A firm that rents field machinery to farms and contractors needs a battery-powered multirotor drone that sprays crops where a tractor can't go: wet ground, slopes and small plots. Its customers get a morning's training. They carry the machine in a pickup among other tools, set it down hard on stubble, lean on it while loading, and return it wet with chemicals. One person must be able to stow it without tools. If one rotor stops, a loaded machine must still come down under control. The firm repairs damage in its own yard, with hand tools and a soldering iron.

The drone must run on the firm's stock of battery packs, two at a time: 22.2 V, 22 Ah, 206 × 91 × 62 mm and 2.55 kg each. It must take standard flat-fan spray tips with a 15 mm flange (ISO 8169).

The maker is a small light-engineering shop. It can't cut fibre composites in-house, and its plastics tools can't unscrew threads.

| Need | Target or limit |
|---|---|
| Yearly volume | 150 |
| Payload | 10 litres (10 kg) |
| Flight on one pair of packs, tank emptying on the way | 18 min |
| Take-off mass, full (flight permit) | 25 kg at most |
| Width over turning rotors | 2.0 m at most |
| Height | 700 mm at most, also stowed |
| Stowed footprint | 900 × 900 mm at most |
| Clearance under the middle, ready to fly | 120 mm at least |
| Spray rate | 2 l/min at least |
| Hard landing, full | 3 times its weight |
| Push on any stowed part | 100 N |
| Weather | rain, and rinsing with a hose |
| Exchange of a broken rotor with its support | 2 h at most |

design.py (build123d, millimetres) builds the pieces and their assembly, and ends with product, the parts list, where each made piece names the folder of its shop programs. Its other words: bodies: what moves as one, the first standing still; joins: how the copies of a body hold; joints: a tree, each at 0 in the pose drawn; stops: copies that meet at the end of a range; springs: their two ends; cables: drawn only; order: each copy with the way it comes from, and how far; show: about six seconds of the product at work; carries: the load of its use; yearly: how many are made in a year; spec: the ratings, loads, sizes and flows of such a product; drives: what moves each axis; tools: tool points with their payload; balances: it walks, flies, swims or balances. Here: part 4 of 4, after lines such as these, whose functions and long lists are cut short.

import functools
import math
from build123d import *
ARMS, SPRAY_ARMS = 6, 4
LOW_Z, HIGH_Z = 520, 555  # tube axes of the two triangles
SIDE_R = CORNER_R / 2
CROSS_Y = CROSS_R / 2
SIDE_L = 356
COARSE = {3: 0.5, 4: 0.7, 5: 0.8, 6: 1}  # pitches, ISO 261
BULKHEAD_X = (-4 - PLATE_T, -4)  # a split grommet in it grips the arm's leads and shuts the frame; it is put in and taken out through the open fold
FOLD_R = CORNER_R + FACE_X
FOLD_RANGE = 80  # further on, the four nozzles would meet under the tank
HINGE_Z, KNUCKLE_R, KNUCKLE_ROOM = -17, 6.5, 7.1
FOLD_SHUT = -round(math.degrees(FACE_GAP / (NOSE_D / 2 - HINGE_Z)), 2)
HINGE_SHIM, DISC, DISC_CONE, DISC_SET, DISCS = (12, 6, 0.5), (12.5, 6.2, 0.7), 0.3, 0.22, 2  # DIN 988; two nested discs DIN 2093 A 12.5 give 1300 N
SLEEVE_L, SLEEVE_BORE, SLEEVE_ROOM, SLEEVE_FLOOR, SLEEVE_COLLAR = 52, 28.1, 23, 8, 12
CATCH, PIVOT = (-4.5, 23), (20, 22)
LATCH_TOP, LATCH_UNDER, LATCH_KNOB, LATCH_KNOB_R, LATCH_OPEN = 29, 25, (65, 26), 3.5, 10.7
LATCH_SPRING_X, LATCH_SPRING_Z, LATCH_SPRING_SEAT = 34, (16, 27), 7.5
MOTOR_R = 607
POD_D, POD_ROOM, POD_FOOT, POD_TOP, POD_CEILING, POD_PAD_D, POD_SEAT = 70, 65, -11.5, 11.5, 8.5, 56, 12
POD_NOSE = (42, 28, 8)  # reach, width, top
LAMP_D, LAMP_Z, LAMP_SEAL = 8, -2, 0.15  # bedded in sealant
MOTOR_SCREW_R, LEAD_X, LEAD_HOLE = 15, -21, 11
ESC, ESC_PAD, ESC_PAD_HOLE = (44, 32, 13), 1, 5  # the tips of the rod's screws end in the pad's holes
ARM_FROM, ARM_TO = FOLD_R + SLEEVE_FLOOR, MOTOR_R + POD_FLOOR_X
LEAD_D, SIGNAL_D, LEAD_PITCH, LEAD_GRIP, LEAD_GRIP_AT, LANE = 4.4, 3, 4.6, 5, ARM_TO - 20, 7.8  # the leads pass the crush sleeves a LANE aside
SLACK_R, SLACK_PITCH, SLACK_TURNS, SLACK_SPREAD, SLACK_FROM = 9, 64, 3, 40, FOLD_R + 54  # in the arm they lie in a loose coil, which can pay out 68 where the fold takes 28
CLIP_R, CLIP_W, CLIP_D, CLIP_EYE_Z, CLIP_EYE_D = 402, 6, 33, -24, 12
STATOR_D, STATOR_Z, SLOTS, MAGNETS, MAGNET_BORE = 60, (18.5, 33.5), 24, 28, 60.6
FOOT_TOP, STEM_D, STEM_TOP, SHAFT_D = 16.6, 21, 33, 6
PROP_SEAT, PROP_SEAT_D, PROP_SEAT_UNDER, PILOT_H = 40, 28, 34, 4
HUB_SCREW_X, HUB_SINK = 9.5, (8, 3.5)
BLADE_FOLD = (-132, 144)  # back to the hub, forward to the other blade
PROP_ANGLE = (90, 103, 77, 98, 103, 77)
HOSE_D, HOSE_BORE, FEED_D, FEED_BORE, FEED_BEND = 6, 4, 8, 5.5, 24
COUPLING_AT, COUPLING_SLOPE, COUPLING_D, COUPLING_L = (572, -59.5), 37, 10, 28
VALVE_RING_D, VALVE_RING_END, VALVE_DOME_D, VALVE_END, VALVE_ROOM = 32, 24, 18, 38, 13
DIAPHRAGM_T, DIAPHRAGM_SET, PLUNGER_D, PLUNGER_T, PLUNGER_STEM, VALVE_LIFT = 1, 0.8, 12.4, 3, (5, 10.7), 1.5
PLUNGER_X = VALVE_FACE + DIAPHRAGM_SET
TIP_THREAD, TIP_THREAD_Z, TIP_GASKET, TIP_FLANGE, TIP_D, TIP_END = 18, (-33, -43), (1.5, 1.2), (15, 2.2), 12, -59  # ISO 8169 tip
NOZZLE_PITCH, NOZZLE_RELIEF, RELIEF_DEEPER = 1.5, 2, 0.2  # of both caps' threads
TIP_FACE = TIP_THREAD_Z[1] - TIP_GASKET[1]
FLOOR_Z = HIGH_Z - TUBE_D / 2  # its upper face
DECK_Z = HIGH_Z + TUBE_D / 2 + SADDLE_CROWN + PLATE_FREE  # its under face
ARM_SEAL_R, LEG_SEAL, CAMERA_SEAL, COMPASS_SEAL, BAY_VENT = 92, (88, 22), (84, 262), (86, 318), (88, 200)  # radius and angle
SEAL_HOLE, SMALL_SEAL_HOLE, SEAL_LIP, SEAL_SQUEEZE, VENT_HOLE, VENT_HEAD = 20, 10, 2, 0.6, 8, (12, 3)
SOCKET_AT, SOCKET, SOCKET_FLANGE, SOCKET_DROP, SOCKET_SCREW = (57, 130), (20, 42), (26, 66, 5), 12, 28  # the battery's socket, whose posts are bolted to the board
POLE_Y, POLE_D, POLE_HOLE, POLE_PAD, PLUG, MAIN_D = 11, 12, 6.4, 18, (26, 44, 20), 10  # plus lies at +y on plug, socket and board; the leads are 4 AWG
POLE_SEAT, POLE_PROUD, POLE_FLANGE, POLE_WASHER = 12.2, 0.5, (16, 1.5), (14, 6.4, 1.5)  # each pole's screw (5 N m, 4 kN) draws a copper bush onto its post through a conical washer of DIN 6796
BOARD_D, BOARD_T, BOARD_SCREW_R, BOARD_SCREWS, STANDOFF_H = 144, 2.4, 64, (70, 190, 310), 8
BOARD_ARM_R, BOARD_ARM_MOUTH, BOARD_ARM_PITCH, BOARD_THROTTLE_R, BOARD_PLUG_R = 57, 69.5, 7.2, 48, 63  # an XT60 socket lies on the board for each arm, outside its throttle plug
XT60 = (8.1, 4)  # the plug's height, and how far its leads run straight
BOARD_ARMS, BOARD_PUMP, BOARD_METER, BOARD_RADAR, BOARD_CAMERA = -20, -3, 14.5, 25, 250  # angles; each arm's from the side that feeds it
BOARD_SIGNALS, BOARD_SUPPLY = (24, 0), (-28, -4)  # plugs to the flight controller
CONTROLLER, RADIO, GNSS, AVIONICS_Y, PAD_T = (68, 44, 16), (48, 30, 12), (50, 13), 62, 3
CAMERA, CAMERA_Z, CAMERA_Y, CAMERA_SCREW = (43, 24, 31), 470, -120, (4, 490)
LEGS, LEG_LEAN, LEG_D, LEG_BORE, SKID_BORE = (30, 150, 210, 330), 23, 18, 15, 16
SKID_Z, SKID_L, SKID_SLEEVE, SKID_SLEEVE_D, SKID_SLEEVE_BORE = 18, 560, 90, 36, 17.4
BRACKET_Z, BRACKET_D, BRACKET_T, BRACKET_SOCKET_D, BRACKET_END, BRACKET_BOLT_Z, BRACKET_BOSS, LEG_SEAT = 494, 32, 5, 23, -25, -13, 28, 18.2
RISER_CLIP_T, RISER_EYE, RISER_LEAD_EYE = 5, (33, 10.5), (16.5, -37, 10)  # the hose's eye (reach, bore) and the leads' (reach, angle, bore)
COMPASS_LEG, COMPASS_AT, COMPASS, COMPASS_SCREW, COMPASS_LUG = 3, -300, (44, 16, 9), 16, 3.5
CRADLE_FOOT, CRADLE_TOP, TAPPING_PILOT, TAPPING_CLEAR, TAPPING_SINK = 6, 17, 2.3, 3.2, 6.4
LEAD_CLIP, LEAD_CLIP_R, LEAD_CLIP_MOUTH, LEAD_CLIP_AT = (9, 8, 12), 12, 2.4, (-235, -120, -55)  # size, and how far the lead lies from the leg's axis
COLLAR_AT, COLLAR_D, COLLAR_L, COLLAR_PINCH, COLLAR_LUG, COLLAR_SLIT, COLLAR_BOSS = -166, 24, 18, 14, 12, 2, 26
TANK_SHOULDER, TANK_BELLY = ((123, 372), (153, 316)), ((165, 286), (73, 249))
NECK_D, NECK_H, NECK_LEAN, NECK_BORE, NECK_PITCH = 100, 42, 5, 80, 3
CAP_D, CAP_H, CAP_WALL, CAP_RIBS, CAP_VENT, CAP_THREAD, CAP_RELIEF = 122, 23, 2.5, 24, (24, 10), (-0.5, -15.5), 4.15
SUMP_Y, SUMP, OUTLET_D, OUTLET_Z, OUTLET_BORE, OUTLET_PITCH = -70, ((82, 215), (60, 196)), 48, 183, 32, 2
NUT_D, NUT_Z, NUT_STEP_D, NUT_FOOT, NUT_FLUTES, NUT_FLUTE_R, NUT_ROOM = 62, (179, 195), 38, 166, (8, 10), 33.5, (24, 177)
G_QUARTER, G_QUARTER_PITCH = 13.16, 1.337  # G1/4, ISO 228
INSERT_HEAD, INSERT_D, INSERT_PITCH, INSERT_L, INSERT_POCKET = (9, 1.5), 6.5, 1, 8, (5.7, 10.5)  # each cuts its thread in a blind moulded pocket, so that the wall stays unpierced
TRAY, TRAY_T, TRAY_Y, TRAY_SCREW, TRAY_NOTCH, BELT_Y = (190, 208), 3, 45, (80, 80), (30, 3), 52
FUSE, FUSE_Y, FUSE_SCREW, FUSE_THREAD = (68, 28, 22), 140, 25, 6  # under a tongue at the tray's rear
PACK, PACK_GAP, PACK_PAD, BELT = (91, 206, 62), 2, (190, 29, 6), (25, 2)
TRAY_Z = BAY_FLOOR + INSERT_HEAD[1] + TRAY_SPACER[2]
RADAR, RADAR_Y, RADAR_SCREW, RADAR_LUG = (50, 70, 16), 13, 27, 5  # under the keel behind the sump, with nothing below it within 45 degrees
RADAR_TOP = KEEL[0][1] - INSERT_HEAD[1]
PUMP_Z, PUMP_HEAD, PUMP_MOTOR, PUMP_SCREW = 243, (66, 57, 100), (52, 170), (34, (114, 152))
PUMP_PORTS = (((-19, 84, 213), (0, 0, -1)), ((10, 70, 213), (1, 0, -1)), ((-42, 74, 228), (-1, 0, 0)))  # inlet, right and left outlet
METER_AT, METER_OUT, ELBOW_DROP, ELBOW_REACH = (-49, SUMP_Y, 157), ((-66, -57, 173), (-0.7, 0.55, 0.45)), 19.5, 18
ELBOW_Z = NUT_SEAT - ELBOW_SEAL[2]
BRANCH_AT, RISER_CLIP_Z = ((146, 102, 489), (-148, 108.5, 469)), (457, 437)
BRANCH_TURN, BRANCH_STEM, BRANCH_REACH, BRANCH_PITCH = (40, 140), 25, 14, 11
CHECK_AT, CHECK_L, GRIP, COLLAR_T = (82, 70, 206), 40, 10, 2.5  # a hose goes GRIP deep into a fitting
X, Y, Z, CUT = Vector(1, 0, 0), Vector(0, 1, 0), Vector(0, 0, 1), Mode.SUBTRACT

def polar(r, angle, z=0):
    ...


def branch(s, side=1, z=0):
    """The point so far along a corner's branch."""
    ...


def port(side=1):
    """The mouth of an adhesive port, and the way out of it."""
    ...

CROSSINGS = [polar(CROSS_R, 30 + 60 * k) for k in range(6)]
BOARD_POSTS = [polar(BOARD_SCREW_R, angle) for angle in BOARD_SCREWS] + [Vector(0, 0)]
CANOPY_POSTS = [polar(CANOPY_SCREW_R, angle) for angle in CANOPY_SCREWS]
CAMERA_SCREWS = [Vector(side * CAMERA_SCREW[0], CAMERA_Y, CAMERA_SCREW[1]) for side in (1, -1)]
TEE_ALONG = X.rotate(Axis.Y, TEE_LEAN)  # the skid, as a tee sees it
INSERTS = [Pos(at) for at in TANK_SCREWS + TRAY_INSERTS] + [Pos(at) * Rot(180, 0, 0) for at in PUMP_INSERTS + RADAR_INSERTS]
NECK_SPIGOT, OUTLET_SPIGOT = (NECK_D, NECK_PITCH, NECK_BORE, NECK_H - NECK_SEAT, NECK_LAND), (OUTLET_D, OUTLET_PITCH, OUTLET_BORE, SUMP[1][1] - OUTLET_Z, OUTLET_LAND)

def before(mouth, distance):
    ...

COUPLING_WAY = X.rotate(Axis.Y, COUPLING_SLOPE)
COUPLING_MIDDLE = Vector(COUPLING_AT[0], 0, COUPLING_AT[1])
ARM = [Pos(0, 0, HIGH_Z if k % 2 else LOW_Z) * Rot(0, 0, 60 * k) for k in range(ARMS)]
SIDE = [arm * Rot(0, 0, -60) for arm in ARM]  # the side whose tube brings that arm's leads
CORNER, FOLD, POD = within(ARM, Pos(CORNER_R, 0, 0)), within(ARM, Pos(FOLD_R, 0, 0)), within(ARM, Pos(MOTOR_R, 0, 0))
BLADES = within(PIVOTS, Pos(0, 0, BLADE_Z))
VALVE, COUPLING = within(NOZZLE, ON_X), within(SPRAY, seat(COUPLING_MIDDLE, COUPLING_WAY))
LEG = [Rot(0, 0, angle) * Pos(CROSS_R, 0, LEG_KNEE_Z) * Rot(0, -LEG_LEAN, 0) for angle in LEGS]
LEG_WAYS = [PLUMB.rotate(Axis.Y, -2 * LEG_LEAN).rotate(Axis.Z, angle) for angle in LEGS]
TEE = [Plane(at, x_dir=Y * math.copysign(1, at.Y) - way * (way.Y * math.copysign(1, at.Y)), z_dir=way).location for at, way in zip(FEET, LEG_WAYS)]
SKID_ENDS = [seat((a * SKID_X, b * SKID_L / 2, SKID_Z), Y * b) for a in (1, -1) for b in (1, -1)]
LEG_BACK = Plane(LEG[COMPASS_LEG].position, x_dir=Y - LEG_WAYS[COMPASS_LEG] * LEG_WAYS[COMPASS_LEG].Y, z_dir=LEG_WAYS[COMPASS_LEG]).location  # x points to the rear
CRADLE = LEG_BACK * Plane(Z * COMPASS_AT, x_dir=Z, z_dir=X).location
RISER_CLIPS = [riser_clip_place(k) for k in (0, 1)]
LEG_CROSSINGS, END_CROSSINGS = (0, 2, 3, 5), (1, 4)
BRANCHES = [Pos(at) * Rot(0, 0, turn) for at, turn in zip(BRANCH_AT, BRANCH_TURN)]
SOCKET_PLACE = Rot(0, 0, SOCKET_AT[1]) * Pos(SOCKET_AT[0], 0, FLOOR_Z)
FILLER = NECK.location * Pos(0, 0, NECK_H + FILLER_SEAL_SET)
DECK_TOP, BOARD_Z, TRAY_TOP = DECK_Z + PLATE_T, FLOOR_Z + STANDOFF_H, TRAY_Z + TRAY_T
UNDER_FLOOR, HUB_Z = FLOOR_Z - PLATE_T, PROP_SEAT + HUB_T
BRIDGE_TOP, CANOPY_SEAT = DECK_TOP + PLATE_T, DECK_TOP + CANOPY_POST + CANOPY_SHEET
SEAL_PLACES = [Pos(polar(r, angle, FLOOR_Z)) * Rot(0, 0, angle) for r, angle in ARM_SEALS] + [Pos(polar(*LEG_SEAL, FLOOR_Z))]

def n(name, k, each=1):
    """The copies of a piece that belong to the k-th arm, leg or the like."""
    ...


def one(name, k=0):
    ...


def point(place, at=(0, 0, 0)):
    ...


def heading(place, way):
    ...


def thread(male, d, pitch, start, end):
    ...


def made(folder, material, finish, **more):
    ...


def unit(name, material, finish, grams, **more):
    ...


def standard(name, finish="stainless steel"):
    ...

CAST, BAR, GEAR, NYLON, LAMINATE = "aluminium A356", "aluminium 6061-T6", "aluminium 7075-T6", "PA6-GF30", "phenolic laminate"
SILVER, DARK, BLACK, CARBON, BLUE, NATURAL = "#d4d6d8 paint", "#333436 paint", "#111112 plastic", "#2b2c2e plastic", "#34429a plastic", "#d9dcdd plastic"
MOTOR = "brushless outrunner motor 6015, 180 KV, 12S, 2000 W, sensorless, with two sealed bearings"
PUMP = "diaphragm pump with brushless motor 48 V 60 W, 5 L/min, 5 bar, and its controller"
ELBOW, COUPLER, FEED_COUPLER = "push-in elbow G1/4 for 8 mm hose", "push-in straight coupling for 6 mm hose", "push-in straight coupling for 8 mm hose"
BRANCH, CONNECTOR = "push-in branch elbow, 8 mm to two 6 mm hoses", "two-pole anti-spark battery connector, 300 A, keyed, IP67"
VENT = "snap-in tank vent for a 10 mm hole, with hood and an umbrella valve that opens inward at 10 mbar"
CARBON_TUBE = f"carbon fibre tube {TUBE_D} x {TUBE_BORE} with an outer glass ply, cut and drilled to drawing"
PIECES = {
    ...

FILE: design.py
    "Nozzle cap": made("nozzle_cap", "PP-GF30", "#3f8f3f plastic", threads=[thread(False, TIP_THREAD, NOZZLE_PITCH, Z * TIP_THREAD_Z[0], Z * (TIP_FACE + NOZZLE_RELIEF))]),
    "Hose barb": made("hose_barb", "stainless steel 316", "stainless steel"),
    "Valve plunger": made("valve_plunger", "acetal (POM)", "white plastic"),
    "Valve spring": made("valve_spring", "stainless steel 304", "stainless steel"),
    "Valve diaphragm": made("valve_diaphragm", "rubber FKM", "black rubber"),
    "Tip gasket": made("tip_gasket", "rubber FKM", "black rubber"),
    "Leg bracket": made("leg_bracket", CAST, SILVER),
    "Leg": made("leg", GEAR, "dark grey anodised"),
    "Tank collar": made("tank_collar", CAST, DARK),
    "Skid tee": made("skid_tee", CAST, DARK),
    "Skid": made("skid", GEAR, "dark grey anodised"),
    "Skid sleeve": made("skid_sleeve", "foam", "#444644 rubber"),
    "Tank": made("tank", "HDPE", NATURAL),
    **{name: made(folder, "HDPE", NATURAL, threads=[thread(True, d, pitch, Z * 1.5 * pitch, Z * length)])
       for name, folder, (d, pitch, _, length, _) in (("Neck spigot", "neck_spigot", NECK_SPIGOT), ("Outlet spigot", "outlet_spigot", OUTLET_SPIGOT))},
    "Filler cap": made("filler_cap", "PP", "#4a4a48 plastic", threads=[thread(False, NECK_D, NECK_PITCH, Z * (CAP_THREAD[0] - CAP_RELIEF), Z * CAP_THREAD[1])]),
    "Filler gasket": made("filler_gasket", "foam", "black rubber"),
    "Outlet gasket": made("outlet_gasket", "rubber FKM", "black rubber"),
    "Outlet nut": made("outlet_nut", "acetal (POM)", "#3c3c3a plastic", threads=[thread(False, OUTLET_D, OUTLET_PITCH, Z * NUT_Z[1], Z * (OUTLET_Z + 1.5))]),
    "Side tube": unit(f"{CARBON_TUBE}, {SIDE_L} long", "carbon fibre", CARBON, 68),
    "Arm tube": unit(f"{CARBON_TUBE}, {ARM_TO - ARM_FROM} long", "carbon fibre", CARBON, 59),
    "Motor foot": unit(MOTOR, "aluminium 7075", DARK, 30, threads=[thread(False, 4, 0.7, polar(MOTOR_SCREW_R, 45 + 90 * k, POD_SEAT), polar(MOTOR_SCREW_R, 45 + 90 * k, FOOT_TOP)) for k in range(4)]),
    "Motor stator": unit(MOTOR, "copper on silicon steel", "copper", 185),
    "Motor bearing": unit(MOTOR, "bearing steel", "steel", 4),
    "Motor bell": unit(MOTOR, "aluminium and steel", DARK, 72, threads=[thread(False, 4, 0.7, (side * HUB_SCREW_X, 0, PROP_SEAT), (side * HUB_SCREW_X, 0, PROP_SEAT_UNDER)) for side in (1, -1)]),
    "Motor magnets": unit(MOTOR, "neodymium", "nickel", 29),
    "Speed controller": unit("brushless speed controller 12S 80 A, potted with its 900 mm leads, PWM input, 5 V lamp output", "aluminium and resin", BLACK, 120),  # its leads are about 70 g of this
    "Thermal pad": unit(f"self-adhesive thermal pad {ESC[0]} x {ESC[1]} x {ESC_PAD}, 3 W/mK, with two punched holes", "filled silicone", "grey rubber", 4),
    "Position lamp": unit("panel LED lamp 8 mm, 5 V 0.1 W, sealed", "PC", "#3a2a2a plastic", 1),
    "Flight controller": unit("flight controller 5 V 3 W with gyros, accelerometers, barometer and a CAN port for its compass", "ABS", "#30343a plastic", 60),
    "Compass": unit("three-axis compass 5 V 0.1 W, CAN, potted, IP67, with 700 mm lead", "PC", BLACK, 9),
    "Satellite receiver": unit("GNSS receiver with antenna 5 V 0.5 W", "ABS", BLACK, 32),
    "Radio receiver": unit("2.4 GHz control, telemetry and video radio 5 V 1 W", "ABS", BLACK, 18),
    "Height radar": unit("24 GHz radar altimeter 5 V 1.5 W, IP67", "PC", BLACK, 60),
    "Camera": unit("pilot's view camera 5 V 0.5 W, IP67", "PC", BLACK, 35, threads=[thread(False, 3, 0.5, at, at + Y * 6) for at in CAMERA_SCREWS]),
    "Battery pack": unit("lithium polymer battery pack 6S 22.2 V 22 Ah with balance lead, protection and thermistor", "lithium polymer", "#1f2123 plastic", 2550),
    "Main fuse": unit("bolt-down time-lag fuse 58 V 250 A in its covered holder", "PA6", BLACK, 40, threads=[thread(False, 4, 0.7, X * side * FUSE_SCREW, X * side * FUSE_SCREW + Z * FUSE_THREAD) for side in (1, -1)]),
    "Battery strap": unit("hook and loop battery strap 25 x 2", "fabric", "#1f2123 fabric", 16, flexible=True),
    "Battery socket": unit("panel socket with flange gasket and M6 posts of " + CONNECTOR, "PA6 and copper", BLACK, 55,
                           threads=[thread(False, d, COARSE[d], (0, side * y, 0), (0, side * y, top)) for d, y, top in ((3, SOCKET_SCREW, SOCKET_FLANGE[2]), (6, POLE_Y, STANDOFF_H - POLE_PROUD)) for side in (1, -1)]),
    "Battery plug": unit("angled plug of " + CONNECTOR, "PA6 and copper", BLACK, 55),
    "Pump": unit(PUMP, "PP-GF30 and aluminium", BLACK, 300),
    "Pump rotor": unit(PUMP, "steel", "steel", 88),
    "Flow meter": unit("turbine flow meter 5 V 0.05 W, 0.3 to 6 L/min, 8 mm push-in", "acetal", "#c9ced2 plastic", 35),
    "Outlet elbow": unit(ELBOW, "PBT", BLACK, 12, threads=[thread(True, G_QUARTER, G_QUARTER_PITCH, (0, 0, 0), Z * (NUT_ROOM[1] - ELBOW_Z))]),
    "Elbow collar": unit(ELBOW, "acetal", BLUE, 0.4),
    "Elbow seal": unit(ELBOW, "PA6", BLUE, 0.2),
    "Hose coupling": unit(COUPLER, "PBT", CARBON, 4),
    "Coupling collar": unit(COUPLER, "acetal", BLUE, 0.2),
    "Feed coupling": unit(FEED_COUPLER, "PBT", BLUE, 7),
    "Feed nut": unit(FEED_COUPLER, "PBT", BLACK, 1),
    "Feed collar": unit(FEED_COUPLER, "acetal", BLUE, 0.4),
    "Hose branch": unit(BRANCH, "PBT", CARBON, 9),
    "Branch collar": unit(BRANCH, "acetal", BLUE, 0.2),
    "Suction hose": unit("polyurethane hose 8 x 5.5", "TPU", BLUE, 8, tube=FEED_D),
    "Delivery hose": unit("polyurethane hose 8 x 5.5", "TPU", BLUE, 3, tube=FEED_D),
    "Right riser hose": unit("polyurethane hose 8 x 5.5", "TPU", BLUE, 12, tube=FEED_D),
    "Left riser hose": unit("polyurethane hose 8 x 5.5, clear", "TPU", "clear", 12, tube=FEED_D),
    "Rod hose": unit("polyurethane hose 6 x 4, clear", "TPU", "clear", 3, tube=HOSE_D),
    "Spray tip": unit("flat fan spray tip 110-015, ISO 10625 green", "acetal", "#3f8f3f plastic", 1.7),
    "Filler strainer": unit("filler basket strainer 80 mm, 20 mesh", "PP", "white plastic", 12),
    "Outlet strainer": unit("suction strainer 32 mm, 50 mesh", "PP", "white plastic", 3),
    "Cap vent": unit(VENT, "TPE", "black rubber", 1),
    "Vent umbrella": unit(VENT, "rubber FKM", "black rubber", 0.1),
    "Hose clamp": unit("stepless ear clamp 5.8 to 7 mm, 5 wide, stainless", "stainless steel 304", "stainless steel", 0.5, flexible=True),
    "Tank insert": unit("self-tapping threaded insert M4 for plastics, 6.5 x 8, flanged, stainless", "stainless steel 316", "stainless steel", 1.9,
                        threads=[thread(False, 4, 0.7, Z * INSERT_HEAD[1], Z * -INSERT_L), thread(True, INSERT_D, -INSERT_PITCH, (0, 0, 0), Z * -INSERT_L)]),
    "Lead seal": unit("split sealing grommet for a 20 mm hole and three leads, 2 mm panel, IP65", "rubber EPDM", "black rubber", 2.6, flexible=True),
    "Single lead seal": unit("split sealing grommet for a 10 mm hole and one lead, 2 mm panel, IP65", "rubber EPDM", "black rubber", 0.8, flexible=True),
    "Bay vent": unit("snap-in membrane vent for an 8 mm hole, 2 mm panel, IP67", "TPE", "black rubber", 0.4),
    "Hinge shim": unit("shim ring 6 x 12 x 0.5, stainless, DIN 988", "stainless steel 304", "stainless steel", 0.333),
    "Hinge disc spring": unit("disc spring DIN 2093 A, 12.5 x 6.2 x 0.7, 660 N, stainless", "stainless spring steel 301", "stainless steel", 0.51, flexible=True),
    "Bracket pin": unit("slotted spring pin ISO 8752 3 x 10, heavy duty, stainless", "stainless spring steel 301", "stainless steel", 0.326, flexible=True),
    "Slot edging": unit("self-adhesive rubber edge strip, U for a 1.5 mm wall, 75 long", "rubber EPDM", "black rubber", 0.5, flexible=True),
    "Deck nut": unit("broaching nut M3 for laminate, 4.2 hole, stainless", "stainless steel 303", "stainless steel", 0.3, threads=[thread(False, 3, 0.5, Z * 1.5, Z * -1.5)]),
    "Heavy washer": unit("heavy washer DIN 7349 M5, 5.3 x 15 x 2, stainless", "stainless steel 304", "stainless steel", 2.4),
    "Skid plug": unit("ribbed rubber end plug for round tube 18 x 1", "rubber EPDM", "#444644 rubber", 2),
    "Standoff": unit("hexagon standoff M3 x 8, female-female, 5.5 across flats, brass", "brass", "nickel", 1.4, threads=[thread(False, 3, 0.5, Z * z, Z * STANDOFF_H / 2) for z in (0, STANDOFF_H)]),
    **{name: unit("heavy washer DIN 7349 M4, 4.3 x 12 x 1.6, stainless", "stainless steel 304", "stainless steel", 1.24) for name in ("Tray spacer", "Large washer")},
    "Hinge bush": unit("flanged plain bush 6 x 8 x 8, flange 12, plastic", "filled pa6 with solid lubricant", "dark grey plastic", 0.35),
    "Blade washer": unit("plastic shim washer M8, 8.4 x 16 x 0.5, nylon", "pa66", "white plastic", 0.083),
    "Barb seal": standard("ORING 5x1.5", "black rubber") | {"material": "rubber FKM"},
    "Canopy seal washer": standard("NYLON M3", "white plastic"),
    "Wave washer": standard("DIN137 M8"),
    "Hinge nut": standard("ISO7040 M6"),
    "Pole spring washer": unit("conical spring washer DIN 6796 M6, 6.4 x 14 x 1.5, stainless", "stainless spring steel 301", "stainless steel", 1.43),
    "Nozzle screw": standard("TAPPING 2.2x4.5"),
    **{name: standard("TAPPING 2.9x9.5") for name in ("Wall screw", "Compass screw")},
    "Leg nut": standard("ISO10511 M4"),
    "Crossing nut": standard("ISO7040 M5"),
    **{name: standard("DIN6799 3.2") for name in ("Catch clip", "Latch clip")},
    **{name: standard("ISO4762 " + size) for name, size in {"Corner screw": "M4x12", "Pod pinch screw": "M4x12", "Sleeve pinch screw": "M3x12", "Collar pinch screw": "M3x12",
                                                             "Leg crossing bolt": "M5x100", "End crossing bolt": "M5x90", "Pole screw": "M6x12"}.items()},
    **{name: standard("ISO7380 " + size) for name, size in {"Corner bolt": "M4x40", "Leg bolt": "M4x35", "Tank screw": "M4x12", "Tray screw": "M4x12", "Pump screw": "M4x12", "Hub screw, thread lock": "M4x10", "Motor screw, thread lock": "M4x8",
                                                             "Tee screw, thread lock": "M4x8", "Rod screw": "M4x8", "Avionics screw": "M3x6", "Clamp screw": "M3x8", "Plate screw": "M3x6", "Camera screw": "M3x6", "Board screw": "M3x6",
                                                             "Canopy screw": "M3x6", "Deck screw": "M3x5", "Sleeve lock screw": "M3x5", "Pod lock screw": "M3x5", "Collar lock screw": "M3x5", "Port screw": "M3x4", "Radar screw": "M4x12"}.items()},
    **{name: standard("ISO10642 " + size) for name, size in {"Cover screw": "M3x8", "Fuse screw": "M4x8", "Pivot screw, thread lock": "M4x20"}.items()},
}

EVERY_ARM, EVERY_SPRAY, FOUR, LEAD_CLIPS = range(ARMS), range(SPRAY_ARMS), range(4), n("Lead clip", 0, len(LEAD_CLIP_AT))
ON_ARM = {"Arm sleeve": 1, "Hinge bush": 2, "Sleeve pinch screw": 1, "Sleeve lock screw": 2, "Latch pin": 1, "Latch clip": 1, "Latch spring": 1, "Fold liner": 1, "Arm tube": 1, "Lead grommet": 1, "Motor pod": 1, "Pod pinch screw": 2,
          "Pod lock screw": 1, "Position lamp": 1, "Pod cover": 1, "Cover screw": 4, "Thermal pad": 1, "Speed controller": 1, "Motor foot": 1, "Motor stator": 1, "Motor bearing": 2, "Motor screw, thread lock": 4}
ON_ROD = {"Hose clip": 1, "Rod socket": 1, "Rod screw": 2, "Spray rod": 1, "Nozzle body": 1, "Nozzle screw": 2, "Barb seal": 1, "Hose barb": 1, "Hose clamp": 1, "Valve diaphragm": 1, "Valve spring": 1, "Valve cap": 1,
          "Tip gasket": 1, "Spray tip": 1, "Nozzle cap": 1, "Rod hose": 1, "Hose coupling": 1, "Coupling collar": 2}
ON_ROTOR = {"Motor bell": 1, "Motor magnets": 1, "Lower hub plate": 1, "Hub screw, thread lock": 2, "Blade washer": 4, "Upper hub plate": 1, "Wave washer": 2, "Blade pivot": 2, "Pivot screw, thread lock": 2}


def all_of(counts, k):
    return [copy for name, each in counts.items() for copy in n(name, k, each)]


def blades(k):
    return n("Right propeller blade" if k % 2 else "Left propeller blade", k // 2, 2)


def side_of(k):
    """The two side tubes that meet at corner k."""
    return one("Side tube", k), one("Side tube", (k + 2) % ARMS)


BODIES = {"frame": ["Floor-1"], "pump rotor": ["Pump rotor-1"], "filler cap": ["Filler cap-1", "Filler gasket-1", "Cap vent-1", "Vent umbrella-1"]}
JOINTS, JOINS, STOPS, SPRINGS, DRIVES = [], [], [], [], []
for k in EVERY_ARM:
    arm, rotor, fold, latch = (f"{name} {k + 1}" for name in ("arm", "rotor", "fold", "latch"))
    across = heading(ARM[k], Y)
    BODIES |= {arm: all_of(ON_ARM, k) + (all_of(ON_ROD, k) if k < SPRAY_ARMS else []), latch: n("Latch", k), rotor: all_of(ON_ROTOR, k)}
    JOINTS += [{"name": fold, "type": "hinge", "on": "frame", "moves": arm, "at": point(FOLD[k], Z * HINGE_Z), "axis": across, "range": [FOLD_SHUT, FOLD_RANGE], "after": {latch: LATCH_OPEN},
                "holds_by": [one("Latch", k), one("Catch pin", k)]},
               {"name": latch, "type": "hinge", "on": arm, "moves": latch, "at": point(FOLD[k], (PIVOT[0], 0, PIVOT[1])), "axis": across, "range": [0, LATCH_OPEN]},
               {"name": rotor, "type": "hinge", "on": arm, "moves": rotor, "at": point(POD[k], Z * PROP_SEAT), "axis": [0, 0, -1 if k % 2 else 1]}]
    for i, blade in enumerate(blades(k)):
        name = f"blade {k + 1}{'ab'[i]}"
        BODIES[name] = [blade]
        JOINTS.append({"name": name, "type": "hinge", "on": rotor, "moves": name, "at": point(BLADES[2 * k + i]), "axis": [0, 0, -1 if k % 2 else 1], "range": list(BLADE_FOLD),
                       "holds_by": [one("Blade washer", 4 * k + 2 * i), blade]})
    # The hook carries the arm's weight, and the joint's faces its thrust; the wave washers press the nylon washers on the blades' roots
    STOPS += [{"joint": fold, "at": FOLD_SHUT, "between": [one("Arm sleeve", k), one("Upper corner", k)]}, {"joint": fold, "at": FOLD_RANGE, "between": [one("Arm sleeve", k), one("Lower corner", k)]},
              {"joint": latch, "at": 0, "between": [one("Latch", k), one("Arm sleeve", k)]}, {"joint": latch, "at": LATCH_OPEN, "between": [one("Latch", k), one("Arm tube", k)]}]
    SPRINGS.append({"copy": one("Latch spring", k), "from": [arm, point(FOLD[k], (LATCH_SPRING_X, 0, LATCH_SPRING_Z[0]))], "to": [latch, point(FOLD[k], (LATCH_SPRING_X, 0, LATCH_SPRING_Z[1]))]})
    DRIVES.append({"joint": rotor, "by": [one("Motor stator", k), one("Motor magnets", k)], "rated": 1.2, "peak": 2.4, "speed": 6600 * 6, "brake": False})
    JOINS += [[tube, one(half, k), "glue"] for tube in side_of(k) for half in ("Lower corner", "Upper corner")]
    JOINS += [[copy, one("Side tube", k), "glue"] for copy in n("Crush sleeve", k, 2) + n("Slot edging", k)]
    JOINS += [[one(a, k), one(b, k), "glue"] for a, b in (("Upper corner", "Lower corner"), ("Fold liner", "Arm sleeve"))]
    JOINS += [*[[one(pin + " clip", k), one(pin + " pin", k), "snap"] for pin in ("Catch", "Latch")], *[[one("Lead seal", len(SEAL_PLACES) + k), one(half, k), "snap"] for half in ("Lower corner", "Upper corner")],
              *[[bush, one("Arm sleeve", k), "press"] for bush in n("Hinge bush", k, 2)], [one("Arm sleeve", k), one("Arm tube", k), "clamp"], [one("Motor pod", k), one("Arm tube", k), "clamp"],
              *[[one("Thermal pad", k), one(side, k), "glue"] for side in ("Pod cover", "Speed controller")], [one("Position lamp", k), one("Motor pod", k), "glue"], [one("Lead grommet", k), one("Arm tube", k), "press"]]
for k in EVERY_SPRAY:
    valve = f"valve {k + 1}"
    BODIES[valve] = n("Valve plunger", k)
    JOINTS.append({"name": valve, "type": "slide", "on": f"arm {k + 1}", "moves": valve, "at": point(VALVE[k], Z * PLUNGER_X), "axis": heading(VALVE[k], Z), "range": [0, VALVE_LIFT]})
    STOPS += [{"joint": valve, "at": 0, "between": [one("Valve plunger", k), one("Valve diaphragm", k)]}, {"joint": valve, "at": VALVE_LIFT, "between": [one("Valve plunger", k), one("Valve cap", k)]}]
    SPRINGS.append({"copy": one("Valve spring", k), "from": [f"arm {k + 1}", point(VALVE[k], Z * (VALVE_END - 2))], "to": [valve, point(VALVE[k], Z * (PLUNGER_X + PLUNGER_T))]})
    JOINS += [[one("Hose clip", k), one("Arm tube", k), "press"], [one("Spray rod", k), one("Rod socket", k), "glue"], [one("Hose clamp", k), one("Rod hose", k), "clamp"],
              [one("Rod hose", k), one("Hose barb", k), "press"], [one("Rod hose", k), one("Hose coupling", k), "press"]]
for k in FOUR:
    JOINS += [[one("Tank collar", k), one("Leg", k), "clamp"], [one("Skid sleeve", k), one("Skid", k // 2), "press"], [one("Skid plug", k), one("Skid", k // 2), "press"]]
    # Legs and skids are bonded with retaining compound, which lets go when it is heated; the screws clock them
    JOINS += [[one("Leg", k), one("Leg bracket", k), "glue"], [one("Leg", k), one("Skid tee", k), "glue"], [one("Skid", (0, 1, 1, 0)[k]), one("Skid tee", k), "glue"],
              [one("Leg saddle", k), one("Side tube", (2, 4, 4, 0)[k]), "glue"], [one("Bracket pin", k), one("Leg bracket", k), "press"]]
for k in range(3):
    JOINS += [[one("Body wall", k), other, "glue"] for other in ("Floor-1", "Deck-1")] + [[seal, one("Side tube", 2 * k + 1), "press"] for seal in n("Tube seal", k, 2)]
for k in range(len(CROSSINGS)):
    upper, lower = one("Side tube", (2 * ((k + 1) // 2) + 1) % ARMS), one("Side tube", (2 * (k // 2) + 2) % ARMS)
    JOINS += [[one("Deck bush", k), "Deck-1", "glue"], [one("Saddle", k), upper, "glue"], [one("Saddle", len(CROSSINGS) + k), lower, "glue"], [one("Saddle", len(CROSSINGS) + k), "Floor-1", "glue"]]
    JOINS += [[one("Saddle", 2 * len(CROSSINGS) + END_CROSSINGS.index(k)), lower, "glue"]] if k in END_CROSSINGS else []
JOINS += [[bush, "Power board-1", "solder"] for bush in n("Pole bush", 0, 2)] + [[copy, one("Leg", COMPASS_LEG), "glue"] for copy in ("Compass cradle-1", *LEAD_CLIPS)]
JOINS += [[one("Riser clip", k), one("Leg", k), "press"] for k in (0, 1)] + [[nut, "Deck-1", "press"] for nut in n("Deck nut", 0, 4)]
HOSE_RUNS = [("Suction hose-1", "Flow meter-1", "Pump-1"), ("Delivery hose-1", "Pump-1", "Feed coupling-1"), ("Right riser hose-1", "Feed coupling-1", "Hose branch-1"), ("Left riser hose-1", "Pump-1", "Hose branch-2")]
TANK_INSERTS, FLOOR_SEALS = n("Tank insert", 0, len(INSERTS)), n("Lead seal", 0, len(SEAL_PLACES)) + n("Single lead seal", 0, 2)
JOINS += [[run[0], end, "press"] for run in HOSE_RUNS for end in run[1:]] + [[copy, "Floor-1", "snap"] for copy in FLOOR_SEALS]
JOINS += [["Flow meter-1", "Outlet elbow-1", "press"], ["Cap vent-1", "Filler cap-1", "snap"], ["Filler gasket-1", "Filler cap-1", "press"], ["Bay vent-1", "Floor-1", "snap"],
          ["Neck spigot-1", "Tank-1", "weld"], ["Outlet spigot-1", "Tank-1", "weld"], ["Battery plug-1", "Battery socket-1", "press"], ["Flight controller-1", "Damping pad-1", "glue"],
          *[[one(name), "Avionics plate-1", "glue"] for name in ("Damping pad", "Satellite receiver", "Radio receiver")], ["Canopy gasket-1", "Deck-1", "glue"], *[[pad, "Battery tray-1", "glue"] for pad in n("Battery pad", 0, 2)]]
JOINS += [[strap, held, "tie"] for strap in n("Battery strap", 0, 2) for held in (*n("Battery pack", 0, 2), "Battery tray-1")]
JOINTS += [{"name": "pump", "type": "hinge", "on": "frame", "moves": "pump rotor", "at": [0, PUMP_HEAD[2], PUMP_Z], "axis": [0, 1, 0]},
           {"name": "filler cap", "type": "screw", "on": "frame", "moves": "filler cap", "at": point(FILLER), "axis": heading(FILLER, Z), "pitch": NECK_PITCH, "range": [0, 1800], "comes_out": True}]
DRIVES.append({"joint": "pump", "by": ["Pump-1", "Pump rotor-1"], "rated": 0.15, "peak": 0.3, "speed": 3000 * 6, "brake": False})


def put(copies, way=None, travel=30, place=Location()):
    """A step of the order: the copies come from that way, as the place sees it."""
    step = {"put": [copies] if isinstance(copies, str) else list(copies)}
    return step | {"from": heading(place, way), "travel": travel} if way is not None else step


def group(name, steps, *coming):
    return [{"group": name, "steps": steps}, put("@" + name, *coming)]


def laid(copy, how="threaded"):
    return {"put": [copy], "in_place": how}

def triangle(first):
    a, b, c = first, first + 2, first + 4
    steps = [put(one("Lower corner", a)), put(side_of(a), Z), put([one("Lower corner", b), one("Lower corner", c)], -Z), put(side_of(b)[1], Z)]
    for k in (a, b, c):
        steps += [put(one("Upper corner", k), Z), *[put(screw, port(side)[1], 10, ARM[k]) for screw, side in zip(n("Port screw", k, 2), (1, -1))],
                  put(n("Corner bolt", k, 2) + n("Corner screw", k), Z, 50), put(one("Catch pin", k), -Y, 30, ARM[k]), put(one("Catch clip", k), Z, 10),
                  put(n("Crush sleeve", k, 2), Z, 35), put(one("Slot edging", k), -X, 10, SIDE[k])]
    return steps


def spray_rod(k):
    """The hose is threaded through the rod and drawn out below, where the pincers close its clamp on the loose barb. It is drawn back, and the nozzle slides over barb and rod. Two screws free it again."""
    at, screws = ARM[k], n("Nozzle screw", k, 2)
    nozzle = [put(one("Nozzle body", k)), put(one("Valve diaphragm", k), X, 10, at), put(one("Valve plunger", k), X, 20, at),
              put(one("Valve spring", k), X, 20, at), put(one("Valve cap", k), X, 30, at), put(one("Tip gasket", k), -Z), put(one("Spray tip", k), -Z), put(one("Nozzle cap", k), -Z)]
    return [put(one("Spray rod", k)), laid(one("Rod hose", k)), put(one("Hose clamp", k), -Z, 20), put(one("Hose barb", k), -Z, 20), put(one("Barb seal", k), -Z, 10),
            *group(f"nozzle {k + 1}", nozzle, -Z, 40), put(screws[0], Y, 10, at), put(screws[1], -Y, 10, at), put(n("Hose coupling", k) + n("Coupling collar", k, 2), -COUPLING_WAY, 15, at)]


def arm_steps(k):
    at, out, back = ARM[k], (Y, 20, ARM[k]), (-Y, 20, ARM[k])
    cover = [put(one("Pod cover", k)), put(one("Thermal pad", k), Z), put(one("Speed controller", k), Z)]
    steps = [put(one("Arm sleeve", k)), put(n("Hinge bush", k, 2)[0], *out), put(n("Hinge bush", k, 2)[1], *back), put(one("Fold liner", k), X, 60, at),
             *group(f"tube {k + 1}", [put(one("Arm tube", k)), put(one("Lead grommet", k), X, 30, at)], X, 50, at),
             put(n("Sleeve lock screw", k, 2)[0], *out), put(n("Sleeve lock screw", k, 2)[1:] + n("Sleeve pinch screw", k), *back)]
    steps += [put(one("Hose clip", k), X, 170, at)] if k < SPRAY_ARMS else []
    steps += [put(one("Motor pod", k), X, 50, at), put(n("Pod lock screw", k) + n("Pod pinch screw", k, 2), Z), put(one("Position lamp", k), X, 20, at),
              put(all_of({"Motor foot": 1, "Motor stator": 1, "Motor bearing": 2, "Motor bell": 1, "Motor magnets": 1}, k), Z), put(n("Motor screw, thread lock", k, 4), -Z),
              *group(f"cover {k + 1}", cover, -Z), put(n("Cover screw", k, 4), -Z)]
    if k < SPRAY_ARMS:
        steps += [put(one("Rod socket", k), -Z), put(n("Rod screw", k, 2), -Z), *group(f"rod {k + 1}", spray_rod(k), -Z, 50)]
    return steps


def propeller_steps(k):
    washers = n("Blade washer", k, 4)
    return [put(one("Lower hub plate", k), Z), put(n("Hub screw, thread lock", k, 2) + washers[::2], Z), put(blades(k), Z), put(washers[1::2], Z), put(one("Upper hub plate", k), Z),
            *[put(n(name, k, 2), Z) for name in ("Wave washer", "Blade pivot", "Pivot screw, thread lock")]]


def leg_steps(k):
    at, lock = LEG[k], n("Collar lock screw", k, 2)
    clip = [put(one("Riser clip", k), Z, 70, at)] if k < len(RISER_CLIPS) else []
    return [put(one("Leg", k)), put(one("Tank collar", k), Z, 190, at), put(lock[0], Y, 15, at), put(lock[1:] + n("Collar pinch screw", k), -Y, 20, at), *clip, put(one("Leg bracket", k), Z, 40, at),
            put(one("Bracket pin", k), Z, 15), put(one("Leg bolt", k), -Y, 40, at), put(one("Leg nut", k), Y, 15, at), put(one("Skid tee", k), -Z, 40, at), put(n("Tee screw, thread lock", k, 2)[0], X, 15, TEE[k])]


SADDLES, STANDOFFS, HEAVY_WASHERS = n("Saddle", 0, 14), n("Standoff", 0, len(BOARD_POSTS + CANOPY_POSTS)), n("Heavy washer", 0, 4)
TANK_STEPS = [put("Tank-1"), put(TANK_INSERTS[:12], Z, 15), put(TANK_INSERTS[12:], -Z, 15), put("Neck spigot-1", Z, 10, FILLER),
              put("Outlet spigot-1", -Z, 10), put(n("Tray spacer", 0, 4), Z), put("Battery tray-1", Z), put("Main fuse-1", -Z),
              put(n("Large washer", 2, 4), Z), put(n("Tray screw", 0, 4) + n("Fuse screw", 0, 2), Z), put(n("Battery pad", 0, 2), Z), put("Outlet strainer-1", -Z, 40),
              *group("outlet", [put("Outlet nut-1"), put("Outlet gasket-1", Z), put(["Outlet elbow-1", "Elbow collar-1", "Elbow seal-1"], -Z)], -Z, 40), put("Flow meter-1", -X, 15),
              put("Height radar-1", -Z), put(n("Radar screw", 0, 2), -Z),
              put(["Pump-1", "Pump rotor-1"], -Z, 70), put(n("Pump screw", 0, 4), -Z), laid("Suction hose-1"), laid("Delivery hose-1"), put(["Feed coupling-1", "Feed nut-1", *n("Feed collar", 0, 2)], X, 15),
              put("Filler strainer-1", Z, 50, FILLER), *group("cap", [put("Filler cap-1"), put("Filler gasket-1", -Z, 25, FILLER), put(["Cap vent-1", "Vent umbrella-1"], Z, 15, FILLER)], Z, 30, FILLER)]
ORDER = [put("Floor-1"), put(FLOOR_SEALS, Z, 6), put("Bay vent-1", -Z, 6), put(["Battery socket-1", *STANDOFFS[:4]], Z), put(n("Plate screw", 0, 6), -Z),
         *group("board", [put("Power board-1"), put(n("Pole bush", 0, 2), Z)], Z), put(n("Board screw", 0, 4) + n("Pole spring washer", 0, 2), Z), put(n("Pole screw", 0, 2), Z),
         *group("upper triangle", triangle(1), Z, 40), *[laid(seal, "opened") for seal in n("Tube seal", 0, 6)],
         put(n("Tube clamp", 0, 6), Z, 40), put(n("Clamp screw", 0, 12), -Z), *[put(wall, Z, 40) for wall in n("Body wall", 0, 3)], put(n("Wall screw", 0, 6), -Z),
         put(SADDLES[:6], Z, 40), *group("deck", [put("Deck-1"), put(STANDOFFS[4:], Z), put(n("Deck screw", 0, len(CANOPY_POSTS)) + n("Deck nut", 0, 4), -Z), put("Canopy gasket-1", Z)], Z),
         put(n("Deck bush", 0, 6), Z), put(n("Leg crossing bolt", 0, 4) + n("End crossing bolt", 0, 2), Z, 110), put(SADDLES[6:12], -Z, 70), *group("lower triangle", triangle(0), -Z, 70),
         put(SADDLES[12:] + n("Leg saddle", 0, 4), -Z, 40), *group("camera", [put("Camera-1"), put("Camera strap-1", -Y), put(n("Camera screw", 0, 2), -Y)], -Z),
         put(HEAVY_WASHERS[:2], -Z), put(HEAVY_WASHERS[2:], -Z), put(n("Crossing nut", 0, 2), -Z)]
for k in FOUR:
    ORDER += group(f"leg {k + 1}", leg_steps(k), -Z, 25)
ORDER += [put(n("Skid", 0, 2), Y, SKID_L), *[put(n("Tee screw, thread lock", k, 2)[1], TEE_ALONG.cross(Y), 15, TEE[k]) for k in FOUR]]
for k in FOUR:
    ORDER += [put(one("Skid sleeve", k), Z, SKID_SLEEVE + 5, SKID_ENDS[k]), put(one("Skid plug", k), Z, 20, SKID_ENDS[k])]
ORDER += group("tank", TANK_STEPS, -Z, 70)
for name in ("Large washer", "Tank screw"):
    ORDER += [{"put": [copy], "path": [[0, 0, 60], list(polar(120, LEGS[k] + 25 * side))]} for k in FOUR for copy, side in zip(n(name, k, 2), (1, -1))]
ORDER += [laid("Right riser hose-1"), laid("Left riser hose-1"), *[put(n("Hose branch", k) + n("Branch collar", k, 2), Z, 11) for k in (0, 1)]]
ORDER += [put(["Compass cradle-1", *LEAD_CLIPS], Z, 20, CRADLE), put("Compass-1", Z, 20, CRADLE), put(n("Compass screw", 0, 2), Z, 20, CRADLE)]
for k in EVERY_ARM:
    ORDER += [put(one("Lead seal", len(SEAL_PLACES) + k), X, 20, ARM[k]), *group(f"arm {k + 1}", arm_steps(k), X, 30, ARM[k]), put(one("Hinge shim", k), -Z, 20), put(one("Hinge pin", k), -Y, 45, ARM[k]),
              *[put(copy, Y, 15, ARM[k]) for copy in n("Hinge disc spring", k, DISCS) + n("Hinge nut", k)],
              put(one("Latch spring", k), Z), put(one("Latch", k), Z), put(one("Latch pin", k), -Y, 30, ARM[k]), put(one("Latch clip", k), Z, 10)]
ORDER += [*group("avionics", [put("Avionics plate-1"), put(["Damping pad-1", "Satellite receiver-1", "Radio receiver-1"], Z), put("Flight controller-1", Z)], Z), put(n("Avionics screw", 0, 4), Z),
          put("Canopy-1", Z, 40), *[put(n(name, 0, len(CANOPY_POSTS)), Z) for name in ("Canopy seal washer", "Canopy screw")], *[step for k in EVERY_ARM for step in propeller_steps(k)], put(n("Battery pack", 0, 2), Y, 230),
          *[laid(strap, "wound") for strap in n("Battery strap", 0, 2)], {"put": ["Battery plug-1"], "path": [[0, 0, -50], [0, 250, 0]]}]


def lead(d, finish, *stations):
    """A cable through stations: a body, the place that sees them, and pairs of point and direction."""
    return {"d": d, "finish": finish, "through": [[body, point(place, at), heading(place, way)] for body, place, *spots in stations for at, way in spots]}


def slack_coil(level):
    """The three leads lie side by side in it, and it starts and ends at the top of the tube."""
    rise, steps = SLACK_PITCH / (2 * math.pi), 6
    turns = [Vector(0, 0, SLACK_R).rotate(Axis.X, 360 * i / steps - SLACK_SPREAD * level) for i in range(steps * SLACK_TURNS + 1)]
    return [(X * (SLACK_FROM + SLACK_PITCH * i / steps) + out, X * rise + X.cross(out)) for i, out in enumerate(turns)]


def arm_lead(k, d, finish, level):
    """Unbroken from its plug on the board through a side tube, the corner's grommet and the fold to the speed controller. Level 1 is plus, -1 minus, 0 the signal."""
    aside, lane, bearing = LEAD_PITCH * level, SIDE_R - LANE, Rot(0, 0, BOARD_ARMS + 60 * (k - 1))
    mouth, over = (BOARD_ARM_MOUTH, level * BOARD_ARM_PITCH / 2, BOARD_TOP + XT60[0] / 2), BOARD_TOP + XT60[0] + d
    on_board = [(mouth, X), (Vector(mouth) + X * XT60[1], X)] if level else [((BOARD_THROTTLE_R, 0, BOARD_TOP + 5), (1, 0, 1.2)), ((BOARD_ARM_MOUTH, 0, over), X)]
    through_floor = [] if k % 2 else [((ARM_SEAL_R, aside, FLOOR_Z), -Z), ((ARM_SEAL_R, aside, UNDER_FLOOR - SEAL_LIP), -Z)]
    return lead(d, finish, ("frame", bearing, *on_board, *through_floor),
                ("frame", SIDE[k], ((106.8, -2, aside), (1, 1.2, 0)), ((lane, 18, aside), Y), ((lane, CROSS_Y, aside), Y), ((lane, 3 * CROSS_Y - 62, aside), Y)),
                ("frame", CORNER[k], (branch(48, -1, aside) + polar(LANE - 1, 120), polar(1, 30)), ((BULKHEAD_X[0] - SEAL_LIP, aside, 0), X), ((BULKHEAD_X[1] + SEAL_LIP, aside, 0), X)),
                (f"arm {k + 1}", ARM[k], ((FOLD_R + SLEEVE_FLOOR + 2, aside, 0), X), *slack_coil(level), ((LEAD_GRIP_AT - LEAD_GRIP / 2, aside, 0), X), ((LEAD_GRIP_AT + LEAD_GRIP / 2, aside, 0), X),
                 ((MOTOR_R - ESC[0] / 2, aside, -3.5), X)))


def phase_lead(k, level):
    """From the controller's far end along its top and up into the motor: long enough to lower the cover and reach the bullet plugs."""
    y, top, up = 3.2 * level, POD_FOOT + ESC_PAD + ESC[2], LEAD_X + 1.2 - 2.4 * abs(level)
    return lead(3, "black rubber", (f"arm {k + 1}", POD[k], ((ESC[0] / 2 - 2, y, top), (-1, 0, 0.4)), ((6, y, top + 1.8), -X), ((up + 10, y, top + 1.8), -X), ((up, y, top + 11.8), Z), ((up, y, STATOR_Z[0]), Z)))


def spray_hose(k):
    """From a branch through the clip to the coupling."""
    at, side = BRANCHES[k // 2], (-1, 1)[k % 2]
    under = LOW_Z - 32 - ARM[k].position.Z
    return lead(HOSE_D, "clear", ("frame", at, ((BRANCH_REACH - 2, side * BRANCH_PITCH / 2, 0), X), ((BRANCH_REACH + 22, side * 18, 0), (1, 1.5 * side, 0))),
                ("frame", ARM[k], ((235, (28, -28)[k % 2], under), (1, (-0.6, 0.6)[k % 2], 0))),
                (f"arm {k + 1}", ARM[k], ((CLIP_R, 0, CLIP_EYE_Z), X), ((500, 0, -28), (1, 0, -0.15)), (COUPLING_MIDDLE - COUPLING_WAY * (COUPLING_L / 2 - 2), COUPLING_WAY)))


def on_frame(d, finish, *spots):
    return lead(d, finish, ("frame", Location(), *spots))


def battery_lead(finish, side):
    """From a pack's rear end, behind the tank and up behind the left rear leg into the plug. Side 1 is plus, and keeps beside minus."""
    end, z = TRAY_Y + PACK[1] / 2, 392 + 5.5 * side
    return lead(MAIN_D, finish, ("frame", Location(), ((side * 40, end, z), Y), ((side * 40 - 36, end + 36, z), -X), ((-92, end + 36, z), -X),
                                 ((-134, 158 - 4 * side, z + 26), (-0.1, -0.7, 0.7)), ((-104 - 5 * side, 116 - 4 * side, 490), (0.55, -0.55, 0.65))),
                ("frame", SOCKET_PLACE, ((PLUG[0] / 2, side * POLE_Y, -SOCKET_DROP - PLUG[2] / 2), -X)))


def series_link(side):
    """From a pack's rear end to the main fuse."""
    fuse = Vector(side * FUSE[0] / 2, TRAY_Y + FUSE_Y, TRAY_Z - FUSE[2] / 2)
    return on_frame(MAIN_D, "black rubber", ((side * 80, TRAY_Y + PACK[1] / 2, TRAY_TOP + PACK_PAD[2] + MAIN_D), (0, 1, -0.2)), (fuse, X * -side))


def over_the_edge(seal, plug):
    """Up through a seal in the floor, and in an arch to the plug at that angle on the board."""
    end = polar(BOARD_PLUG_R, plug)
    way = (end - seal).normalized()
    return [(seal + Z * (UNDER_FLOOR - SEAL_LIP), Z), (seal + Z * BOARD_TOP, Z), (seal * 0.45 + end * 0.55 + Z * (BOARD_TOP + 15), way), (end + Z * (BOARD_TOP + 8), way - Z * 1.6)]


def up_the_leg(d, start, level, plug):
    """From the tank's underside up behind the right rear leg, through its clip, and in through the floor to its plug on the board."""
    aside = Y * level * LEAD_PITCH
    eye = Vector(point(RISER_CLIPS[0], polar(*RISER_LEAD_EYE[:2]))) + (aside / 2 if level else X * 3)
    return on_frame(d, "black rubber", *start, (Vector(112, 184, 300) + aside, (0.7, -0.3, 0.6)), (Vector(144, 154, 320) + aside, (0.7, -0.7, 0.1)), (Vector(174, 116, 344) + aside, (-0.2, -0.4, 0.9)),
                    (eye, LEG_WAYS[0]), (Vector(103, 90, 490) + aside, (-0.6, -0.6, 0.5)), (Vector(86, 48, 504) + aside, (-0.3, -0.6, 0.7)), *over_the_edge(polar(*LEG_SEAL) + aside, plug))


def compass_lead():
    """Up the leg's back in its clips, over the collar, in through the floor and up through the deck to the flight controller."""
    back, seal = LEAD_CLIP_R, polar(*COMPASS_SEAL)
    on_the_leg = [((CRADLE_TOP + COMPASS[2] / 2, 0, COMPASS_AT + COMPASS[0] / 2), Z), ((back, 0, LEAD_CLIP_AT[0]), Z), ((back + 8.5, 0, COLLAR_AT), Z), *[((back, 0, z), Z) for z in LEAD_CLIP_AT[1:]], ((back + 11.5, 0, BRACKET_BOLT_Z), (0.5, 0, 1))]
    return lead(SIGNAL_D, "black rubber", ("frame", LEG_BACK, *on_the_leg),
                ("frame", Location(), ((96, -42, 490), (-1, -0.3, 0.4)), (seal + Z * 520, Z), (seal + Z * (UNDER_FLOOR - SEAL_LIP), Z), (seal + Z * BOARD_TOP, Z), ((56, -42, 567), (-0.3, 1, 0.25)),
                 ((52, -22, DECK_TOP + 2), (-0.3, 0.6, 0.8)), ((CONTROLLER[0] / 2, -13, CONTROLLER_Z + 2), -X)))


# Supply rails
#     The 4 AWG silicone leads, the anti-spark plug and the board, to whose bushes the socket's posts are bolted, each bear 300 A.
#     Each of the six motors has an 80 A speed controller in its pod, on two 12 AWG leads (45 A at most) and a pulse lead, which run unbroken to their plugs on the board (60 A), and three phase leads to the stator.
#     The pump has its own controller, on a four-core lead behind a 5 A fuse, 1.4 A.
#     In hover board and leads give 24 to 37 microtesla across the flight controller, so it has no compass; at the compass on the right front leg they give 1.5, against the earth's 20 to 30.
#   5 V inside, 0.9 A: a step-down converter behind a fuse of its own feeds only flight controller, satellite and radio receivers; the compass hangs on the controller's CAN port, whose 5 V is proof against shorts.
#   5 V outside, 0.4 A: a second converter, proof against shorts and behind its own fuse, feeds height radar, flow meter and camera. Each lamp hangs on its speed controller.
#   Stop: the remote's kill switch takes the pulses from all seven controllers; pulling the plug isolates the packs.
#   An arm's leads are drawn in from the open fold on a cord, and their plugs are fitted in the bay; they come out the same way, and nothing that is bonded has to be opened.
BOARD_TOP, CONTROLLER_Z, RADAR_MIDDLE = BOARD_Z + BOARD_T, BRIDGE_TOP + PAD_T + 7, RADAR_TOP - RADAR[2] / 2
ARM_LEADS = ((LEAD_D, "red rubber", 1), (LEAD_D, "black rubber", -1), (SIGNAL_D, "white rubber", 0))
CABLES = [arm_lead(k, *kind) for k in EVERY_ARM for kind in ARM_LEADS]
CABLES += [phase_lead(k, level) for k in EVERY_ARM for level in (1, 0, -1)]
CABLES += [lead(2, "black rubber", (f"arm {k + 1}", POD[k], ((ESC[0] / 2, 0, LAMP_Z), X), ((POD_NOSE[0] - 11, 0, LAMP_Z), X))) for k in EVERY_ARM]
CABLES += [spray_hose(k) for k in EVERY_SPRAY] + [battery_lead("red rubber", 1), battery_lead("black rubber", -1), series_link(1), series_link(-1)]
CABLES += [up_the_leg(LEAD_D, [((0, PUMP_MOTOR[1], PUMP_Z + 14), Y), ((30, PUMP_MOTOR[1] + 17, PUMP_Z + 15), X)], -1, BOARD_PUMP),
           up_the_leg(SIGNAL_D, [(Vector(METER_AT) + Vector(0, 14.5, 0), Y), ((-28, -36, 151), X), ((-8, -32, 172), Z), ((-29, -18, 198), (-0.3, 1, 0.1)), ((-29, 46, 198), Y), ((-7, 72, 198), (0.2, 1, 0)),
                                 ((-7, 155, 205), (0, 1, 0.2)), ((18, 190, 232), (0.6, 0.3, 0.6)), ((60, 194, 264), (1, 0, 0.4))], 0, BOARD_METER),
           up_the_leg(LEAD_D, [((-2.5, RADAR_Y + RADAR[1] / 2, RADAR_MIDDLE), Y), ((-2.5, 155, 201), (0, 1, 0.2)), ((20, 195, 230), (0.6, 0.3, 0.6)), ((60, 199, 263), (1, 0, 0.4))], 1, BOARD_RADAR),
           on_frame(SIGNAL_D, "black rubber", ((-10, CAMERA_Y + CAMERA[1], 494), Y), (polar(*CAMERA_SEAL, 510), Z), *over_the_edge(polar(*CAMERA_SEAL), BOARD_CAMERA)),
           compass_lead(),
           on_frame(4, "grey rubber", ((*BOARD_SIGNALS, BOARD_TOP + 5), (1, 0, 0.3)), ((51, -4, DECK_Z), Z), ((CONTROLLER[0] / 2, -4, CONTROLLER_Z + 2), -X)),
           on_frame(4, "grey rubber", ((*BOARD_SUPPLY, BOARD_TOP + 5), (-1, 0, 0.3)), ((-51, 2, DECK_Z), Z), ((-CONTROLLER[0] / 2, 2, CONTROLLER_Z + 2), X)),
           on_frame(3, "black rubber", ((0, CONTROLLER[1] / 2, CONTROLLER_Z - 2), Y), ((0, AVIONICS_Y - GNSS[0] / 2, CONTROLLER_Z - 3), Y)),
           on_frame(3, "black rubber", ((0, -CONTROLLER[1] / 2, CONTROLLER_Z - 2), -Y), ((0, RADIO[1] / 2 - AVIONICS_Y, CONTROLLER_Z - 3), -Y))]


def every(name, value, count=ARMS):
    return {f"{name} {k + 1}": value for k in range(count)}


# Both blades of each rotor lie back along their arm before it folds
STOWED = {f"blade {k + 1}{end}": (-1) ** k * (half - PROP_ANGLE[k]) for k in EVERY_ARM for end, half in (("a", 180), ("b", 0))}

product = {
    "name": "Agricultural spraying drone, 10 litre hexacopter",
    "yearly": 150,
    "pieces": PIECES,
    "bodies": BODIES,
    "joins": JOINS,
    "joints": JOINTS,
    "stops": STOPS,
    "springs": SPRINGS,
    "drives": DRIVES,
    "tools": [{"on": "Tank-1", "at": [0, -38, TANK_BELLY[0][1]], "payload_kg": 10}],
    "balances": True,
    "cables": CABLES,
    "order": ORDER,
    "carries": [{"on": ["Tank-1"], "newtons": 100}],
    "show": [{"move": every("rotor", 360) | every("valve", VALVE_LIFT, SPRAY_ARMS) | {"pump": 360}, "seconds": 0.6, "steady": True},
             {"move": every("rotor", 1800) | {"pump": 1800}, "seconds": 1.8, "steady": True},
             {"move": every("rotor", 2160) | every("valve", 0, SPRAY_ARMS) | {"pump": 2160}, "seconds": 0.6, "steady": True},
             {"move": STOWED | every("latch", LATCH_OPEN), "seconds": 0.7}, {"move": every("fold", FOLD_RANGE), "seconds": 1.1},
             {"move": every("fold", 0), "seconds": 1.1}, {"move": dict.fromkeys(STOWED, 0) | every("latch", 0), "seconds": 0.7}],
    "spec": {"grams": 9800 + 5100, "size": [1300, None, None], "volts": 44.4, "watts": 2600, "run_hours": 0.3, "use": "outdoor, vehicle, wet",
             "flows": [{"of": "water", "bar": 0, "in": [0, SUMP_Y, SUMP[0][1]], "out": list(before(PUMP_PORTS[0], -GRIP - 2)), "bore": HOSE_BORE},
                       *[{"of": "water", "bar": 5, "in": list(before(port, -GRIP - 2)), "out": list(at), "bore": HOSE_BORE} for port, at in zip(PUMP_PORTS[1:], BRANCH_AT)]]},
}
